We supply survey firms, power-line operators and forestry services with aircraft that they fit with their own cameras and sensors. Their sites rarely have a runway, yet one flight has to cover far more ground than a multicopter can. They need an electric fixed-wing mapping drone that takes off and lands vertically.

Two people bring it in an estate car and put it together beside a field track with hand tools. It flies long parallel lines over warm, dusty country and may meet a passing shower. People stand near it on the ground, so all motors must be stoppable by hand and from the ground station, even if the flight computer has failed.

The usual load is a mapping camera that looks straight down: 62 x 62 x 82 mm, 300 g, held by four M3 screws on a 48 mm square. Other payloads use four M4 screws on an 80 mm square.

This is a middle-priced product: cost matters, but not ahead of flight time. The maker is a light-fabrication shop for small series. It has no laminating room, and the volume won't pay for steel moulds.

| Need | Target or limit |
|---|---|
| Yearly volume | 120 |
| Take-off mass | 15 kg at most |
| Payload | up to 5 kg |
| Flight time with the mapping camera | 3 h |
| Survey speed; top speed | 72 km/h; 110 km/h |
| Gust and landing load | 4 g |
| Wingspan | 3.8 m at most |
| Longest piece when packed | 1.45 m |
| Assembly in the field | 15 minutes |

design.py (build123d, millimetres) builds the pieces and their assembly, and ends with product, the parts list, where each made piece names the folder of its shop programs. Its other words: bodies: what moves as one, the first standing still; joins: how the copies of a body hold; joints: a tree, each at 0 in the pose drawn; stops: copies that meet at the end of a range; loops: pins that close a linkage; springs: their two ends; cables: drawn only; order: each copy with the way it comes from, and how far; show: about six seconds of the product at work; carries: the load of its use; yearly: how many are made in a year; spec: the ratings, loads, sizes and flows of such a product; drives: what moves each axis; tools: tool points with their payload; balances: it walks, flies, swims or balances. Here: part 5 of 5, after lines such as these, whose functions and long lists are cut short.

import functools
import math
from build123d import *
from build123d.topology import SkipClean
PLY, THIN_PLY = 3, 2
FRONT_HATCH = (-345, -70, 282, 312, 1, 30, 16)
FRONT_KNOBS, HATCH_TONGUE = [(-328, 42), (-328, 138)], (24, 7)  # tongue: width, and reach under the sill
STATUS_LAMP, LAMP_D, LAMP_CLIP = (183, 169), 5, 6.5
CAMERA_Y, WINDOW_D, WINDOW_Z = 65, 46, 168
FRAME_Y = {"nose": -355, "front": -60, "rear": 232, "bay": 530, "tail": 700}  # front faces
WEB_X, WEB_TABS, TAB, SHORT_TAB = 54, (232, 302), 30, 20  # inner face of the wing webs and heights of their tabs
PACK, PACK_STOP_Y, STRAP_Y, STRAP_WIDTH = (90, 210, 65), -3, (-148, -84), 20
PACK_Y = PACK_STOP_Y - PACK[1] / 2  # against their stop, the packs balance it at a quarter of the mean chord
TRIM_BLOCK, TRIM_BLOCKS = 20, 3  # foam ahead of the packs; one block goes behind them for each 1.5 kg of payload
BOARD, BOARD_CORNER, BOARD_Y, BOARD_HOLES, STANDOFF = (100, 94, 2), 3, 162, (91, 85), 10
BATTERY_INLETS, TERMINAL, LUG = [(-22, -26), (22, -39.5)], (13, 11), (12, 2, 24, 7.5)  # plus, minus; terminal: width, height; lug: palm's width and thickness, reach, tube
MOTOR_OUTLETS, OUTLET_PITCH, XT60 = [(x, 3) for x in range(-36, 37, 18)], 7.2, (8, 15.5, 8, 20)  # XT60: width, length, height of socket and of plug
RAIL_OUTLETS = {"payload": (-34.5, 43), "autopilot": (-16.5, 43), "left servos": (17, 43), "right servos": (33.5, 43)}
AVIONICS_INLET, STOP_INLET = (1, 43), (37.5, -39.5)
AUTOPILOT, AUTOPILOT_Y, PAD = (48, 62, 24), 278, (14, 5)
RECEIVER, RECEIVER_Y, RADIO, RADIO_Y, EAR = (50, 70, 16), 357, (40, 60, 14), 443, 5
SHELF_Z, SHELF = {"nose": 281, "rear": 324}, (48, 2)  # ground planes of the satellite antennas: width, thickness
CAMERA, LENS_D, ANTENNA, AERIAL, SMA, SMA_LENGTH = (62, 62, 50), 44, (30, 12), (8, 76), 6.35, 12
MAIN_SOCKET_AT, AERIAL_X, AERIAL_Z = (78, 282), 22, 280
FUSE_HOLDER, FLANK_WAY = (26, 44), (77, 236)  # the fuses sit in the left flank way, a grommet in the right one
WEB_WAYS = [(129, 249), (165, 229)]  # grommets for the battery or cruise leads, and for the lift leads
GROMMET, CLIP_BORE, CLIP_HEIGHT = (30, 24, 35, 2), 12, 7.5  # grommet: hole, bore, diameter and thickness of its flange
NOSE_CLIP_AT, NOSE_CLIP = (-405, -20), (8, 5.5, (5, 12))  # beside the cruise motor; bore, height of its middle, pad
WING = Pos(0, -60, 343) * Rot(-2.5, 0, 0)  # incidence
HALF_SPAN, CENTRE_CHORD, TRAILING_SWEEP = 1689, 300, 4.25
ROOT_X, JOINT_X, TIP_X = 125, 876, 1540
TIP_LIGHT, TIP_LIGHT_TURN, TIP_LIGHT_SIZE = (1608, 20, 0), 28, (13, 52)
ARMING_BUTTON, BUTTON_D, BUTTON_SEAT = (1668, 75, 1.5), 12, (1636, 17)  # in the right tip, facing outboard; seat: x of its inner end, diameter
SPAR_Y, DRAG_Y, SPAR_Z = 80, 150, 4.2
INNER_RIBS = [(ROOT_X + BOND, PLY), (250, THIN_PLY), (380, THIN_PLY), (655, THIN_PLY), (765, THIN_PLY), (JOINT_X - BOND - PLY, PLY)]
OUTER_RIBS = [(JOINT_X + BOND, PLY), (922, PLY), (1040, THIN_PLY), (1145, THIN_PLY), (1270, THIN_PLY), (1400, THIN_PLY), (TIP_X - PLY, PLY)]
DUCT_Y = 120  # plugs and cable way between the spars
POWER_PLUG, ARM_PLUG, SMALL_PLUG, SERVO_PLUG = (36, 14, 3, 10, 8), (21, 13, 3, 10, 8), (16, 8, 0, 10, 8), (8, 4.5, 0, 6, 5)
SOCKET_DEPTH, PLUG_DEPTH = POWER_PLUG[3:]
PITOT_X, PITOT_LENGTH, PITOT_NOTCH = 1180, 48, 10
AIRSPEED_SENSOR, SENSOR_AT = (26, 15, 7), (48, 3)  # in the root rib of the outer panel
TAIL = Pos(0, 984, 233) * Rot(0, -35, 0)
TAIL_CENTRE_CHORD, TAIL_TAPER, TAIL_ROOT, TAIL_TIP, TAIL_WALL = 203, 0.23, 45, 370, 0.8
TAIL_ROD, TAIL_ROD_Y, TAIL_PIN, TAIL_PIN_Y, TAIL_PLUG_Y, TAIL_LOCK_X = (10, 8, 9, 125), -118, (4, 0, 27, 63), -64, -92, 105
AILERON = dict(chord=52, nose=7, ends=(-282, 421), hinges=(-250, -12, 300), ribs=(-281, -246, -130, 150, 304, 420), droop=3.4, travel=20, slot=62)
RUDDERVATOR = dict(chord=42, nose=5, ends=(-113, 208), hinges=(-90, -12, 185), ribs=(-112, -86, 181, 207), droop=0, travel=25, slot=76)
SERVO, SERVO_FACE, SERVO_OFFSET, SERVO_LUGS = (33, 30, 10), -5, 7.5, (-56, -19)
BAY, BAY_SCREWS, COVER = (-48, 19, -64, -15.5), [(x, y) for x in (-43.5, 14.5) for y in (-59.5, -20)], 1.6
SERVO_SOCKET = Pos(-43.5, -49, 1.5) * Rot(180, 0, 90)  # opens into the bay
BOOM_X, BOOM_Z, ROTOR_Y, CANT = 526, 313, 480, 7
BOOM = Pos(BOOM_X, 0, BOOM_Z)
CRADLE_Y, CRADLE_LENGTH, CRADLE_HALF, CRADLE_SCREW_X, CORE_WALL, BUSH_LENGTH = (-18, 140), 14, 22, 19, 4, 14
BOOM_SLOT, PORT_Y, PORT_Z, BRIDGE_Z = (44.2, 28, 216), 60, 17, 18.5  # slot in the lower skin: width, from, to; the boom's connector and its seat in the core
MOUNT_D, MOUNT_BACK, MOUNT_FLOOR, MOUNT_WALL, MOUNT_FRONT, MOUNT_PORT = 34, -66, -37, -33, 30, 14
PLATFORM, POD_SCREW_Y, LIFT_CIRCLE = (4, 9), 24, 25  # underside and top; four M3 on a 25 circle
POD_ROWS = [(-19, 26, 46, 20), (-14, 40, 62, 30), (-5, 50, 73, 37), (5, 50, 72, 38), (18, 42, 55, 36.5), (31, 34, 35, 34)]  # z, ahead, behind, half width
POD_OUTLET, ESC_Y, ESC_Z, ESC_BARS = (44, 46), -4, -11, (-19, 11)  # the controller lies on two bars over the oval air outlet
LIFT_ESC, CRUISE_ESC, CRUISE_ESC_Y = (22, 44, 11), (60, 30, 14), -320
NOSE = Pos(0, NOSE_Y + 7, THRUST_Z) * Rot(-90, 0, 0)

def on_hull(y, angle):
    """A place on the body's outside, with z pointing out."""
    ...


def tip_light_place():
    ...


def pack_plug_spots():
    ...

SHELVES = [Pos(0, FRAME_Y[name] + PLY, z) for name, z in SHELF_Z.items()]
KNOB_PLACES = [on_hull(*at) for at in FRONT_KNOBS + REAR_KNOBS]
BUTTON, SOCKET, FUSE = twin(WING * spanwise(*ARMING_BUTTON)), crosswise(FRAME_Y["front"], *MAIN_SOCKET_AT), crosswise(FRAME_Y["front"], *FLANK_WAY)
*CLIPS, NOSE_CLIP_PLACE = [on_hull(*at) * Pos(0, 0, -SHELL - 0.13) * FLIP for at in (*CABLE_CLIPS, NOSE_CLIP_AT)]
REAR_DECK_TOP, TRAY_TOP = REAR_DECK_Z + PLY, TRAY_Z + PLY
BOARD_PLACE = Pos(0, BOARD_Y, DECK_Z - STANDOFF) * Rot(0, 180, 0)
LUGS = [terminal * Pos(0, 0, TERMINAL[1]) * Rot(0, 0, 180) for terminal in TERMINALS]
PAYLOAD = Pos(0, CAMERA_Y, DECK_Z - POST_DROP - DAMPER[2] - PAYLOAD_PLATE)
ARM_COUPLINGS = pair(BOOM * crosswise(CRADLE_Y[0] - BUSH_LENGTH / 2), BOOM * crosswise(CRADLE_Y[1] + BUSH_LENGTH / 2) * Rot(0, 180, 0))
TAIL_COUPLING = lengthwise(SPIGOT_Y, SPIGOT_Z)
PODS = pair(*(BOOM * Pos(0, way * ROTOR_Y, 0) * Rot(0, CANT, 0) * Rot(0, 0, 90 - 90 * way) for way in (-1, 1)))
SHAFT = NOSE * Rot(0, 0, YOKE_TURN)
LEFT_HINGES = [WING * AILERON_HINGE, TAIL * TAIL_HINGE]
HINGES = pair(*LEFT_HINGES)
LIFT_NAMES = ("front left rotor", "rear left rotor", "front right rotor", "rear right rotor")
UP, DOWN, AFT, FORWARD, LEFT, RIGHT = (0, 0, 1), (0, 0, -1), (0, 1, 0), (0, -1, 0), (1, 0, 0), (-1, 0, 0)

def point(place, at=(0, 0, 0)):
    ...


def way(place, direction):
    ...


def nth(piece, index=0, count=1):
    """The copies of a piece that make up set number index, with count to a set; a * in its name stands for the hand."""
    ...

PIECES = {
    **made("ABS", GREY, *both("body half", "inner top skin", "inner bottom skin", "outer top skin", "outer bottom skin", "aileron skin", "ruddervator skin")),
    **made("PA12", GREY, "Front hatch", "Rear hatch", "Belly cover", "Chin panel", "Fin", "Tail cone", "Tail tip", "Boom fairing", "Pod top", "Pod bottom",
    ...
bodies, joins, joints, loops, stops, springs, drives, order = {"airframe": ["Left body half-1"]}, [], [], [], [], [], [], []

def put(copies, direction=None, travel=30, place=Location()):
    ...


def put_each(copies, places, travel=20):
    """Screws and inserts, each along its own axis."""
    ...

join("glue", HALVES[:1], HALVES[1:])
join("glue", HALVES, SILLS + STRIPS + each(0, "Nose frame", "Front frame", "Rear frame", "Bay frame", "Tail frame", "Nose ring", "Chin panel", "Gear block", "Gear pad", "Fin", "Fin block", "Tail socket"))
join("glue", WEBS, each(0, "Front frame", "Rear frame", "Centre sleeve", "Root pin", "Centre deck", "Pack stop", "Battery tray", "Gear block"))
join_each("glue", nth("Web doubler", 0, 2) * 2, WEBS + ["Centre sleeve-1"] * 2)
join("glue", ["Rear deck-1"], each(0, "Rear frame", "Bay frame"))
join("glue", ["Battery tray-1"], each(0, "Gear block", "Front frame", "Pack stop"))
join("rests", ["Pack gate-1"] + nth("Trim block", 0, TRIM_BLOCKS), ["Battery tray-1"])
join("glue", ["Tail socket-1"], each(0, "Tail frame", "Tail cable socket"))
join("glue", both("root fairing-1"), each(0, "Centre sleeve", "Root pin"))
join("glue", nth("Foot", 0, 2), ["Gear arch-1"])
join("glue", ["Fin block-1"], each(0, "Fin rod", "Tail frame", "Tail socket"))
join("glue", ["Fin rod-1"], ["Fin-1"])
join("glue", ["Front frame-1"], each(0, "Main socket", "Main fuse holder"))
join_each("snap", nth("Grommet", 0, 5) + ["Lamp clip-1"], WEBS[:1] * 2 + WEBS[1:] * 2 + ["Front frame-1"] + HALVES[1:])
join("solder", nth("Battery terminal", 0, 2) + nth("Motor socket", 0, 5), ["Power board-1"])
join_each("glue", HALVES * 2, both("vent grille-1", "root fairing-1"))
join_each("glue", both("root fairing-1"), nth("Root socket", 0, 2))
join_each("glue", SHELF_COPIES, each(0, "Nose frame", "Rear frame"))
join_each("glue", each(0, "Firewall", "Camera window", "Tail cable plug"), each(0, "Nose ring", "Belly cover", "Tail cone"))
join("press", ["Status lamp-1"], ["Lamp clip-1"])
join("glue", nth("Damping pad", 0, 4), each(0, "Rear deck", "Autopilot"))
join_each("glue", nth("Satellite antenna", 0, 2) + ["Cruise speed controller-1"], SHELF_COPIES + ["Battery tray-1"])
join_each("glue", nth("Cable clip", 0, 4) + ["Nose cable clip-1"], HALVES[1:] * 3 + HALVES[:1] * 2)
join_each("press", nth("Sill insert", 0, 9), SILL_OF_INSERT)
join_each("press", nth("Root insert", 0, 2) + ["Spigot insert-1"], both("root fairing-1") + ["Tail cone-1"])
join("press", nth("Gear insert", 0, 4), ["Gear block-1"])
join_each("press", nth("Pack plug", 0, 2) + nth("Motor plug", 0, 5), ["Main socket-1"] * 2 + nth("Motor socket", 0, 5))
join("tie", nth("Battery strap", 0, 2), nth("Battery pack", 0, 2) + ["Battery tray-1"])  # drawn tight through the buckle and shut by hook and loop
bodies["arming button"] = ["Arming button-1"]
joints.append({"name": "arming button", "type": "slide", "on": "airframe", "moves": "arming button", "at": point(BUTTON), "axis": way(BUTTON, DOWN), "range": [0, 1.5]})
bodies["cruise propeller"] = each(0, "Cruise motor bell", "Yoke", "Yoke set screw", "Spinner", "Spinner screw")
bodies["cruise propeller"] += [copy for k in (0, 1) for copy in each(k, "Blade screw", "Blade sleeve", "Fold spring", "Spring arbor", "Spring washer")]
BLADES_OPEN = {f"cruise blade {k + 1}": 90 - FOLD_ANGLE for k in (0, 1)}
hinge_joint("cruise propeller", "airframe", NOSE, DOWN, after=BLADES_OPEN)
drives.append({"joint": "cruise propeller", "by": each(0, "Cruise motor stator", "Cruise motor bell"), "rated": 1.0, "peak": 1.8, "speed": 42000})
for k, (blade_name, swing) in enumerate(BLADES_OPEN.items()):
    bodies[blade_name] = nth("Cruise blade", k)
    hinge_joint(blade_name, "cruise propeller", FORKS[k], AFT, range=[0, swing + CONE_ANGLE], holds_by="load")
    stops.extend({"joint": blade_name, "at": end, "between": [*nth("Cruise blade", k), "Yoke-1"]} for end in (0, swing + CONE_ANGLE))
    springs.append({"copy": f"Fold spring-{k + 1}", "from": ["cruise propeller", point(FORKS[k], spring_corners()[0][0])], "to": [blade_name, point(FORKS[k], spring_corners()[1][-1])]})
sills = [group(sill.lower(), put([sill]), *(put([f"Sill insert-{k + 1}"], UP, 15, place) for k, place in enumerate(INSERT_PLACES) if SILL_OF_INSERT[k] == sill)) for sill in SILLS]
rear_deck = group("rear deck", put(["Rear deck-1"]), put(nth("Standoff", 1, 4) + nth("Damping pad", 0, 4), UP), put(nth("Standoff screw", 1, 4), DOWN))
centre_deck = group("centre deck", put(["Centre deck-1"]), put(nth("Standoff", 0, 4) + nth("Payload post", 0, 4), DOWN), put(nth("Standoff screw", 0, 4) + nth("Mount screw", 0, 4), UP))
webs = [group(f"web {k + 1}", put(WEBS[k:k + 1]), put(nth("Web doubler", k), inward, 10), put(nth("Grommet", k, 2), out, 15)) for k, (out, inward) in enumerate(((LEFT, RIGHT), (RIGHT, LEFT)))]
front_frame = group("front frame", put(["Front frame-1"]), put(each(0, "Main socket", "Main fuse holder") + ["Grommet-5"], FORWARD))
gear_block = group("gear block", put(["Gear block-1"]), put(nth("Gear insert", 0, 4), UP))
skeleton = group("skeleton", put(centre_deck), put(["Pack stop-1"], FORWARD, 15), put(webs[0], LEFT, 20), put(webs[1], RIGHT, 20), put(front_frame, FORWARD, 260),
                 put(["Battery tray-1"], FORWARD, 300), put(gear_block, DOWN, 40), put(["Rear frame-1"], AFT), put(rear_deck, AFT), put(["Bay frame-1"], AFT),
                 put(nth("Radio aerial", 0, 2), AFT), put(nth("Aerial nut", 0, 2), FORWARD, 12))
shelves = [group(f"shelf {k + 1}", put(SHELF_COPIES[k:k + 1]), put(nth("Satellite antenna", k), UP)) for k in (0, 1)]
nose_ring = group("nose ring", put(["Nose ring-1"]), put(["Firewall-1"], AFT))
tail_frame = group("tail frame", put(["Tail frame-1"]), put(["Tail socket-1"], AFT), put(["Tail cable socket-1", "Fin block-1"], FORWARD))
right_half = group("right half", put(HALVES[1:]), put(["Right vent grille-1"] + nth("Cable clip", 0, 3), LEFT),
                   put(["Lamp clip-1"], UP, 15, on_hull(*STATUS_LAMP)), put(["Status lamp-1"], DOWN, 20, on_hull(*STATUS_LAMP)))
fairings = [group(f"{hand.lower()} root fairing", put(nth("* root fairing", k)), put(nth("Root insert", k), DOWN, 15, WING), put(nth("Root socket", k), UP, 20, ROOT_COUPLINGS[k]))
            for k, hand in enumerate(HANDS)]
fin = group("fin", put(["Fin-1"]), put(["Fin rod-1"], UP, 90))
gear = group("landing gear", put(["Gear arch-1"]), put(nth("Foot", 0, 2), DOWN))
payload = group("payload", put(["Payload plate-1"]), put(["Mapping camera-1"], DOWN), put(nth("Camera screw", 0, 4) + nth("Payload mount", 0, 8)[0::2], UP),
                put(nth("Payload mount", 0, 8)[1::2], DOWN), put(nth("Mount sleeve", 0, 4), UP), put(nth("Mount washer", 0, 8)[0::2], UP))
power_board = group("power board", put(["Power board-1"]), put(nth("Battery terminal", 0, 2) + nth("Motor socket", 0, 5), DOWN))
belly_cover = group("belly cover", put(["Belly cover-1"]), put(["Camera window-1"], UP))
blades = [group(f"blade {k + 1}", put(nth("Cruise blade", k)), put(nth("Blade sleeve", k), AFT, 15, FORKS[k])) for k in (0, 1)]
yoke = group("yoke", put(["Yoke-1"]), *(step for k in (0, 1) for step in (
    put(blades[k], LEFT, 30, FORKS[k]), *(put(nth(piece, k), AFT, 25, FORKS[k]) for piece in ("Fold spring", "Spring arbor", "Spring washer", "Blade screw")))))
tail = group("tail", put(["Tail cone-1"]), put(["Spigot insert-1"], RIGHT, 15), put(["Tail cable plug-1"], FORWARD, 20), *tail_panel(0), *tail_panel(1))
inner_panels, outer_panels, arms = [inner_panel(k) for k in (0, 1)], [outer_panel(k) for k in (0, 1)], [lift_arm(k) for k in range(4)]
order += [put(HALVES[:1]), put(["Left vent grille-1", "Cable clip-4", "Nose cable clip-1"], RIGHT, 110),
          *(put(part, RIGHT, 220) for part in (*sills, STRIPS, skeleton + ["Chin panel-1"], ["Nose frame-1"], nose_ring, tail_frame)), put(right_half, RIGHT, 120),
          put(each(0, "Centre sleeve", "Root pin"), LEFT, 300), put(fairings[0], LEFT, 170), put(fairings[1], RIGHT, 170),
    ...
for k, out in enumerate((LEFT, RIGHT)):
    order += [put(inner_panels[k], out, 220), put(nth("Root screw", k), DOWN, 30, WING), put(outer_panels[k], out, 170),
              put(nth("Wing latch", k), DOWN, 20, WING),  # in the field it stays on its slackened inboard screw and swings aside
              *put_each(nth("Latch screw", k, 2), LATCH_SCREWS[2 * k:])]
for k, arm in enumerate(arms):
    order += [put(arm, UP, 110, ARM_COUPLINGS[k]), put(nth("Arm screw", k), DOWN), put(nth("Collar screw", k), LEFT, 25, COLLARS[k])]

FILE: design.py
order += [put(yoke, FORWARD, 40), put(["Yoke set screw-1"], AFT, 15, SHAFT), put(["Spinner-1"], FORWARD, 50), put(["Spinner screw-1"], FORWARD, 20),
          *({"put": [pack], "path": [[0, FRONT_HATCH[1] - 20 - PACK_Y - PACK[1] / 2, 0], [0, 0, 200]]} for pack in nth("Battery pack", 0, 2)),
          put(["Pack gate-1"], UP, 180), *(put([spacer], UP, 180) for spacer in nth("Trim block", 0, TRIM_BLOCKS)),
          {"put": nth("Battery strap", 0, 2), "in_place": "tied"}, *({"put": [plug], "path": [[0, -45, 0], [-10, 0, 0], [0, 0, 130]]} for plug in nth("Pack plug", 0, 2)[::-1]),
          {"put": ["Front hatch-1"], "turn": {"at": [0, FRONT_HATCH[1], 352], "axis": RIGHT, "angle": 1}, "path": [[0, -HATCH_TONGUE[1] - 2, -0.5], [0, 0, 100]]},
          *put_each(nth("Hatch knob", 0, 2), KNOB_PLACES)]

# ---- Cables
# 44.4 V, 50 A in hover and 196 A with all five motors at their peak: both packs in series -> anti-spark main socket (pulling a plug cuts everything) -> fuse of 200 A
#   -> 16 mm2 leads with ring lugs -> M6 terminals and shunt on the power board -> five outlets, each with a fuse of 50 A -> 4 mm2 pairs.
#   Each lift controller (40 A): its own pair through root, boom and arm connectors, a signal lead from the autopilot, three phases of 2.5 mm2, a lead to its pod lamp.
#   Cruise controller (36 A): a pair along the right flank, a signal lead, three phases. The motors have no encoder or brake; the controllers sense back-EMF and brake electrically.
# Stop: the latching button in the right wing tip, or the radio's switched output, opens the board's switch in the five controllers' return, whatever the autopilot does.
#   Packs and hatch are fitted with it pressed. A lost signal also stops each controller.
# 44.4 V for the avionics, 4 A: taken ahead of the main fuse through one of 15 A, on its own pair, so that controls and radio outlive any fault in the drives.
#   It feeds five regulators of 5 A, each with its own fuse and current limit:
# 5 V, two, 3 A each: autopilot, and through it the RTK receiver, airspeed sensor and status lamp.
# 7.4 V, two, 4.7 A each: the autopilot's left and right servo rail, and from each the looms to that side's two servos (2.2 A stalled) and tip light.
# 12 V, 3 A: camera and radio. The autopilot triggers the camera.
cables = []


def station(at, heading, place=Location()):
    return point(place, at), way(place, Vector(heading).normalized())


def lead(d, colour, *stations, place=Location(), sides=(1,)):
    """A cable through stations (point, heading) of a frame; with sides (1, -1) on the right as well."""
    for side in sides:
        through = [["airframe", *([side * x, y, z] for x, y, z in station(at, heading, place))] for at, heading in stations]
        cables.append({"d": d, "finish": f"{colour} rubber", "through": through})


def cores(colours, across, *stations, place=Location(), sides=(1,), d=1.3):
    """A flat lead: a core of each colour, side by side in the direction across."""
    for k, colour in enumerate(colours):
        shift = Vector(across) * d * (k - (len(colours) - 1) / 2)
        lead(d, colour, *((tuple(Vector(at) + shift), heading) for at, heading in stations), place=place, sides=sides)


def on_board(x, y, height=9, heading=UP):
    """Where a lead leaves its plug."""
    return station((x, y, BOARD[2] + height), heading, BOARD_PLACE)


def in_clip(k, across=0, out=0, heading=FORWARD):
    return point(CLIPS[k], (across, 0, CLIP_HEIGHT + out)), heading


def along_flank(across, out):
    """Forward through the clips on the right flank and the front frame's grommet."""
    return in_clip(2, across, out), ((-FLANK_WAY[0] + out, FRAME_Y["front"], FLANK_WAY[1] - across), FORWARD), in_clip(1, across, out), in_clip(0, across, out)


def in_web(side, k, along=0, up=0, heading=LEFT):
    return (side * (WEB_X + PLY / 2), WEB_WAYS[k][0] + along, WEB_WAYS[k][1] + up), heading


def to_root(x, shift):
    """Up the flank and out through the root port."""
    y = point(WING_DUCT)[1] + shift
    return ((x, y, 322), UP), station((x + 20, shift, -2), LEFT, WING_DUCT), station((ROOT_X - SOCKET_DEPTH, shift, 0), LEFT, WING_DUCT)


BOTH, POLES = (1, -1), ((1, "red"), (-1, "black"))
BATTERY_LEAD, MOTOR_LEAD, PHASE_LEAD = 8.5, 4.4, 3.4  # silicone wire of 16, 4 and 2.5 mm2
SUPPLY_CORES, SERVO_CORES, DATA_CORES = ("red", "black"), ("orange", "red", "brown"), ("red", "yellow", "green", "black")
WING_DUCT = WING * Pos(0, DUCT_Y, SPAR_Z)
PILOT_FRONT, PILOT_REAR, PILOT_TOP = AUTOPILOT_Y - AUTOPILOT[1] / 2, AUTOPILOT_Y + AUTOPILOT[1] / 2, REAR_DECK_TOP + PAD[1] + AUTOPILOT[2]
PILOT_SIDE, UNIT_Z, PLUG_TOP = AUTOPILOT[0] / 2, REAR_DECK_TOP + STANDOFF + 7, XT60[2] + XT60[3]
DUCT_SHIFTS = (-8.7, 0.7)  # of the front and the rear arm's pair
PACK_LEAD_SAG = (60, 45)  # of the upper and the lower pack's pair: slack for trimming the packs forward

# Packs, main socket, fuses and board
lead(BATTERY_LEAD, "red", station((7, 9, -16), DOWN, SOCKET), ((84, -18, 265), DOWN), station((6, 3, -16), UP, FUSE))
lead(BATTERY_LEAD, "red", station((6, -14, -16), DOWN, FUSE), ((85, 104, 243), AFT), in_web(1, 0, 5, heading=RIGHT), station((LUG[2], 0, LUG[3] / 2), RIGHT, LUGS[0]))
lead(BATTERY_LEAD, "black", station((-8, -8, -16), DOWN, SOCKET), ((81, 96, 254), AFT), in_web(1, 0, -5, heading=RIGHT), station((LUG[2], 0, LUG[3] / 2), RIGHT, LUGS[1]))
for (pole, colour), start in zip(POLES, (station((-7, 0, -16), DOWN, FUSE), station((-8, 2, -16), DOWN, SOCKET))):
    for (_, rise), z, sag in zip(pack_plug_spots(), (TRAY_TOP + 1.5 * PACK[2], TRAY_TOP + 0.85 * PACK[2]), PACK_LEAD_SAG):
        x = MAIN_SOCKET_AT[0] + 5 * pole - 3
        lead(BATTERY_LEAD, colour, ((PACK[0] / 2, -186 - 5 * pole, z), LEFT), ((x, -180 - 2 * pole, z - 25), (0, 0.3, -1)), ((x, -145, z - sag), AFT),
             station((5 * pole, rise, 16), DOWN, SOCKET))
    lead(2.8, colour, start, ((62 + 1.5 * pole, 20, 260 - 24 * pole), AFT), ((68 - 1.5 * pole, 112, 238), AFT), in_web(1, 0, -1.5 * pole, -8.5, RIGHT),
         ((40 - pole, 136 - 1.5 * pole, 226), (-0.3, 0.6, -1)), ((26 - 2 * pole, 166 - pole, 211), (-0.7, 1, 0)), on_board(AVIONICS_INLET[0] + 2.5 * pole, AVIONICS_INLET[1], heading=DOWN))  # avionics

    # The cruise controller's pair, and the lift controllers' pairs as far as the wing roots
    x, y = MOTOR_OUTLETS[2]
    lead(MOTOR_LEAD, colour, on_board(x, y + pole * OUTLET_PITCH / 2, PLUG_TOP), ((-4, 146, 220 - 2.4 * pole), (-0.6, -1, 0)), ((-30, 134, 236 - 3 * pole), (-1, 0, 0.8)),
         in_web(-1, 0, 4, -2.4 * pole, RIGHT), ((-82, 106, 241 - 2.4 * pole), (-0.3, -1, -0.1)), *along_flank(1.9, 2.25 * pole),
         ((-62 + 1.6 * pole, -302 + 1.6 * pole, 214), (0.7, -1, -0.3)), ((-CRUISE_ESC[0] / 2, CRUISE_ESC_Y + 3 * pole, TRAY_TOP + 7), LEFT))
    for k, ((x, y), shift) in enumerate(zip(MOTOR_OUTLETS, DUCT_SHIFTS)):
        along = pole * OUTLET_PITCH / 2
        under_plugs = [((-x + 16, BOARD_Y + y + along, 220), LEFT)] if k else []
        lead(MOTOR_LEAD, colour, on_board(x, y + along, PLUG_TOP), *under_plugs, in_web(1, 1, along, -4.4 - 4.6 * k),
             ((70 + 5 * k, BOARD_Y + y + along, 248), UP), ((66 + 5 * k, 135, 303 + 2.4 * pole), FORWARD), ((66 + 5 * k, 84, 303 + 2.4 * pole), FORWARD),
             *to_root(66 + 5 * k, shift + 2.35 * pole), sides=BOTH)

# Each lift controller's pair and signal lead: root plug to boom socket, boom plug to arm socket, arm plug to pod
for k, (end, heading) in enumerate(((CRADLE_Y[0] + 3, FORWARD), (CRADLE_Y[1] - 3, AFT))):
    for d, colour, shift, x, z in ((MOTOR_LEAD, "red", DUCT_SHIFTS[k] + 2.35, -2.3, -3.2), (MOTOR_LEAD, "black", DUCT_SHIFTS[k] - 2.35, 2.3, -3.2), (1.8, "white", 6.6 + 2 * k, 0, 0)):
        lead(d, colour, station((ROOT_X + PLUG_DEPTH, shift, 0), LEFT, WING_DUCT), station((INNER_RIBS[2][0] + 20, shift, 0), LEFT, WING_DUCT),
             station((-POWER_PLUG[1] / 2, PORT_Y + shift, PORT_Z + 7.5), LEFT, BOOM), sides=BOTH)
        lead(d, colour, station((1.4 * x, PORT_Y + heading[1] * POWER_PLUG[0] / 2, 11.3), heading, BOOM), station((2 * x, end, 3 * (not x)), heading, BOOM), sides=BOTH)
        lead(d, colour, station((2 * x, 3 * (not x), PLUG_DEPTH), UP, ARM_COUPLINGS[k]), station((-x, MOUNT_FLOOR - 12, z), AFT, PODS[k]),
             station((-x, ESC_Y - LIFT_ESC[1] / 2, z - 1), AFT, PODS[k]), sides=BOTH)
    for y, x in ((9.5, 18.2), (13, 15.9), (16.5, 12.2)):
        lead(PHASE_LEAD, "black", ((LIFT_ESC[0] / 2, y - 1, ESC_Z + 3), LEFT), ((27, y, 2), UP), ((x, y, PLATFORM[1] + 3.5), RIGHT), place=PODS[k], sides=BOTH)
    cores(SUPPLY_CORES, LEFT, ((0, ESC_Y, ESC_Z), DOWN), ((0, ESC_Y, POD_ROWS[0][0] + 4), DOWN), place=PODS[k], sides=BOTH)  # pod lamp

# Wing looms: controller signals, aileron servo, tip light, and the airspeed sensor on the left or the stop button on the right
lead(4, "grey", ((PILOT_SIDE, PILOT_FRONT + 15, PILOT_TOP - 6), LEFT), ((72, FRAME_Y["rear"], 278), FORWARD), ((78, 165, 308), (0, -1, 0.2)), ((77, 90, 309), FORWARD), *to_root(76, 9), sides=BOTH)
lead(3, "grey", ((ROOT_X + PLUG_DEPTH, 12.5, 0), LEFT), ((BOOM_X - 20, 12.5, 1.5), LEFT), ((BOOM_X + 40, 12.5, 1.5), LEFT), ((JOINT_X - SOCKET_DEPTH, 0, 0), LEFT), place=WING_DUCT, sides=BOTH)
SOCKET_BACK = [((SERVO_SOCKET.position.X - step, SERVO_SOCKET.position.Y, SERVO_SOCKET.position.Z + SERVO_PLUG[3] / 2), LEFT) for step in (12, SERVO_PLUG[1] / 2)]
cores(SERVO_CORES, UP, station((JOINT_X + PLUG_DEPTH, 4, 0), LEFT, WING_DUCT), station((OUTER_RIBS[2][0], 4, 0), LEFT, WING_DUCT),
      station((OUTER_RIBS[3][0], -6, 2.5), LEFT, WING_DUCT), *(station(*spot, HINGES[0]) for spot in SOCKET_BACK), sides=BOTH)
for hinge in LEFT_HINGES:  # each servo's own lead, from its plug
    cores(SERVO_CORES, UP, ((SERVO_SOCKET.position.X, SERVO_SOCKET.position.Y + SERVO_PLUG[0] / 2, -1), AFT), ((BAY[0] + 4, -35, -1), AFT), ((SERVO_FACE - SERVO[0], -29, -1), LEFT), place=hinge, sides=BOTH)
cores(SUPPLY_CORES, UP, ((JOINT_X + PLUG_DEPTH, DUCT_Y, SPAR_Z), LEFT), ((OUTER_RIBS[2][0] + 4, DUCT_Y - 4, SPAR_Z), LEFT), ((1085, SPAR_Y, SPAR_Z - 10.6), (1, -1, 0)),
      ((OUTER_RIBS[3][0], 54, 3), LEFT), ((OUTER_RIBS[4][0], 42, 3), LEFT), ((TIP_X + 8, 42, 3), LEFT), station((0, 16, 1), FORWARD, tip_light_place()),
      station((0, TIP_LIGHT_SIZE[0] / 2, 1), FORWARD, tip_light_place()), place=WING, sides=BOTH)
for k in (-1, 1):  # stop button, on the right only, beside the tip light's lead
    rise, (x, y, z) = 0.7 * k, ARMING_BUTTON
    lead(1.3, "white", ((JOINT_X + PLUG_DEPTH, DUCT_Y + 2, SPAR_Z + rise), LEFT), ((OUTER_RIBS[2][0] + 4, DUCT_Y, SPAR_Z + rise), LEFT), ((1100, SPAR_Y, SPAR_Z - 10.6 + rise), (1, -1, 0)),
         ((OUTER_RIBS[3][0], 57, 3 + rise), LEFT), ((OUTER_RIBS[4][0], 44.5, 3 + rise), LEFT), ((TIP_X + 8, 44.5, 3 + rise), LEFT), ((1600, 58, 2 + rise), (1, 0.4, 0)),
         ((x - 23, y + 2.5 * k, z), LEFT), place=WING, sides=(-1,))
SENSOR_BACK = OUTER_RIBS[0][0] + AIRSPEED_SENSOR[2]
lead(2.2, "grey", ((JOINT_X + PLUG_DEPTH, DUCT_Y - 4, SPAR_Z), LEFT), ((908, 102, -4), (0, -1, -0.4)), ((908, SPAR_Y, SPAR_Z - 12.15), FORWARD), ((903, 62, -3), (-0.6, -1, 0.5)),
     ((SENSOR_BACK, SENSOR_AT[0] + 7, SENSOR_AT[1] - 2), RIGHT), place=WING)
for k in (-1, 1):  # hoses for total and static pressure
    lead(2.5, "clear", ((PITOT_X + 1.3 * k, 20, 0), AFT), ((PITOT_X - 26, 44 + 2 * k, 1.5), RIGHT), ((SENSOR_BACK, SENSOR_AT[0] - 4 + 3 * k, SENSOR_AT[1]), RIGHT), place=WING)

# Tail loom
lead(3.5, "grey", ((16, PILOT_REAR - 9, PILOT_TOP), UP), ((30, PILOT_REAR + 16, 278), (0.6, 1, 0)), in_clip(3, heading=AFT), ((0, FRAME_Y["bay"], 256), AFT),
     station((0, 0, -SOCKET_DEPTH), UP, TAIL_COUPLING))
cores(SERVO_CORES, UP, station((2, 0, PLUG_DEPTH), UP, TAIL_COUPLING), ((2, 862, 248), AFT), station((TAIL_ROOT - 18, TAIL_PLUG_Y, 1), LEFT, TAIL), station((TAIL_ROOT - SOCKET_DEPTH, TAIL_PLUG_Y, 0), LEFT, TAIL), sides=BOTH)
cores(SERVO_CORES, UP, station((TAIL_ROOT + PLUG_DEPTH, TAIL_PLUG_Y, 0), LEFT, TAIL), *(station(*spot, HINGES[1]) for spot in SOCKET_BACK), sides=BOTH)

# Cruise motor's phases, which a clip holds off its bell, and its controller's signal
for k in (-1, 0, 1):
    spoke, in_bundle = NOSE * Rot(0, 0, 45 + 9 * k), NOSE_CLIP_PLACE * Pos(0, 0, NOSE_CLIP[1]) * Rot(0, 150 + 120 * k, 0)
    lead(PHASE_LEAD, "black", ((14 - 9 * k, CRUISE_ESC_Y - CRUISE_ESC[1] / 2, TRAY_TOP + 8), FORWARD), station((2, 0, 0), FORWARD, in_bundle),
         station((30.5, 0, 8), (-0.4, 0, -1), spoke), station((22.8, 0, 2), RIGHT, spoke))
lead(2, "white", ((-PILOT_SIDE, PILOT_FRONT + 22, PILOT_TOP - 16), RIGHT), ((-70, FRAME_Y["rear"], 240), FORWARD), ((-88, 135, 254), FORWARD), *along_flank(-2.9, 1.5),
     ((-62, -300, 228), (0.7, -1, 0)), ((-22, CRUISE_ESC_Y, TRAY_TOP + CRUISE_ESC[2]), DOWN))

# Avionics
for name in ("autopilot", "left servos", "right servos"):
    x, y = RAIL_OUTLETS[name]
    lead(3, "grey", on_board(x, y), ((-x, BOARD_Y + y + 11, 245), AFT), ((-0.6 * x, PILOT_FRONT, PILOT_TOP - 12), AFT))
x, y = RAIL_OUTLETS["payload"]
cores(SUPPLY_CORES, LEFT, on_board(x - 2.5, y), ((37, BOARD_Y + y + 11, 246), AFT), ((33, PILOT_REAR, 250), AFT), ((32, RADIO_Y - 48, UNIT_Z), AFT), ((14, RADIO_Y - RADIO[1] / 2, UNIT_Z), AFT))  # radio
cores(SUPPLY_CORES, LEFT, on_board(x + 2.5, y), ((24, BOARD_Y + y - 10, 244), (-1, -1, 0)), ((9, BOARD_Y + 14, 241), FORWARD), ((9, CAMERA_Y + CAMERA[1] / 2, 238), FORWARD))  # camera
cores(DATA_CORES[1:], LEFT, ((-9, PILOT_FRONT, PILOT_TOP - 20), FORWARD), ((-9, BOARD_Y + 45, 240), FORWARD), ((-9, CAMERA_Y + CAMERA[1] / 2, 238), FORWARD))  # trigger
cores(DATA_CORES, LEFT, ((-10, PILOT_REAR, UNIT_Z + 2), AFT), ((-12, RECEIVER_Y - RECEIVER[1] / 2, UNIT_Z + 2), AFT))
cores(DATA_CORES[1:], LEFT, ((2, PILOT_REAR - 9, PILOT_TOP), UP), ((0, RECEIVER_Y, 278), AFT), ((-6, RADIO_Y - 18, UNIT_Z + 7), DOWN))
lead(2.5, "brown", ((12, RADIO_Y + 22, UNIT_Z + 7), UP), ((AERIAL_X, FRAME_Y["bay"] + PLY - SMA_LENGTH, AERIAL_Z), AFT), sides=BOTH)
lead(2.5, "brown", ((-16, RECEIVER_Y - 24, UNIT_Z + 9), UP), ((-10, RECEIVER_Y - 42, 312), (0, -0.6, 1)), station((0, SHELF[0] / 2 + ANTENNA[0] / 2, SHELF[1] + 4), FORWARD, SHELVES[1]))
lead(2.5, "brown", ((-RECEIVER[0] / 2, RECEIVER_Y - 25, UNIT_Z + 4), RIGHT), ((-75, FRAME_Y["rear"], 240), FORWARD), ((-91, 135, 254), FORWARD), *along_flank(-2.9, -1.4),
     ((-66, -292, 250), (0.6, -1, 0.7)), station((-ANTENNA[0] / 2, SHELF[0] / 2, SHELF[1] + 4), LEFT, SHELVES[0]))
x, y = STOP_INLET
cores(("yellow", "black"), LEFT, on_board(x, y - 2.5), ((-45, BOARD_Y + y + 8, 233), AFT), ((-46, BOARD_Y + 12, 235), AFT), ((-41, FRAME_Y["rear"], 252), AFT), ((-32, PILOT_REAR, 249), AFT),
      ((-32, RADIO_Y - 48, UNIT_Z), AFT), ((-14, RADIO_Y - RADIO[1] / 2, UNIT_Z), AFT))  # remote stop
for k in (-1, 1):
    shift = 6.15 + 0.75 * k  # under the other leads in the right root port
    lead(1.4, "white", station((SOCKET_DEPTH - ROOT_X, shift, -4), LEFT, WING_DUCT), station((-96, shift, -5), LEFT, WING_DUCT), ((-80, point(WING_DUCT)[1] + shift, 322), DOWN),
         ((-83 + k, 72 + k, 290), (0, 0.5, -1)), ((-67 + k, 110, 250), (0, 1, -0.5)), in_web(-1, 0, -5 - k, -3),
         on_board(x, y + 2.5 - 1.25 * k, heading=DOWN))  # stop button
    lead(1.4, "white", station((1.25 * k, 0, -9), DOWN, on_hull(*STATUS_LAMP)), ((-74, FRAME_Y["rear"], 262 - k), AFT), ((-PILOT_SIDE, AUTOPILOT_Y + 2, PILOT_TOP - 7 - k), LEFT))


def lift_turns(turns):
    return {name: sense * 360 * turns for name, sense in zip(LIFT_NAMES, (-1, 1, 1, -1))}


def steer(roll, pitch):
    """Both as shares of full travel."""
    return {"left aileron servo": roll * AILERON["travel"], "right aileron servo": -roll * AILERON["travel"],
            "left ruddervator servo": pitch * RUDDERVATOR["travel"], "right ruddervator servo": pitch * RUDDERVATOR["travel"]}


product = {
    "name": "Fixed-wing VTOL mapping drone",
    "yearly": 120,
    "pieces": PIECES,
    "bodies": bodies,
    "joins": joins,
    "joints": joints,
    "loops": loops,
    "stops": stops,
    "springs": springs,
    "drives": drives,
    "tools": [{"on": "Payload plate-1", "at": point(PAYLOAD), "payload_kg": 5}],
    "balances": True,
    "carries": [{"on": ["Payload plate-1"], "newtons": 49}],
    "cables": cables,
    "order": order,
    "show": [{"move": lift_turns(3), "seconds": 1.5, "steady": True},  # it climbs on the lift rotors
             {"move": {**lift_turns(4), **BLADES_OPEN}, "seconds": 0.5, "steady": True},  # transition
             {"move": {**lift_turns(6), "cruise propeller": 1080}, "seconds": 1, "steady": True},
             {"move": {"cruise propeller": 2160, **steer(1, -1)}, "seconds": 1, "steady": True},  # it banks onto the next survey line
             {"move": {"cruise propeller": 3600, **steer(-1, 1)}, "seconds": 1.3, "steady": True},
             {"move": {"cruise propeller": 4320, **steer(0, 0)}, "seconds": 0.7, "steady": True}],
    "spec": {"size": [2 * HALF_SPAN, 1534, None], "grams": 12300, "volts": 44.4, "watts": 2200,  # in hover; it cruises on 370 W, which the packs give for 3 hours
             "loads": [{"on": "Payload plate-1", "newtons": 196, "way": list(DOWN)},  # 5 kg at 4 g
                       *({"on": mount, "newtons": 65, "way": way(pod, UP)} for mount, pod in zip(nth("Motor mount", 0, 2), PODS))]},  # thrust at 6,000 rpm; the right side is alike
}
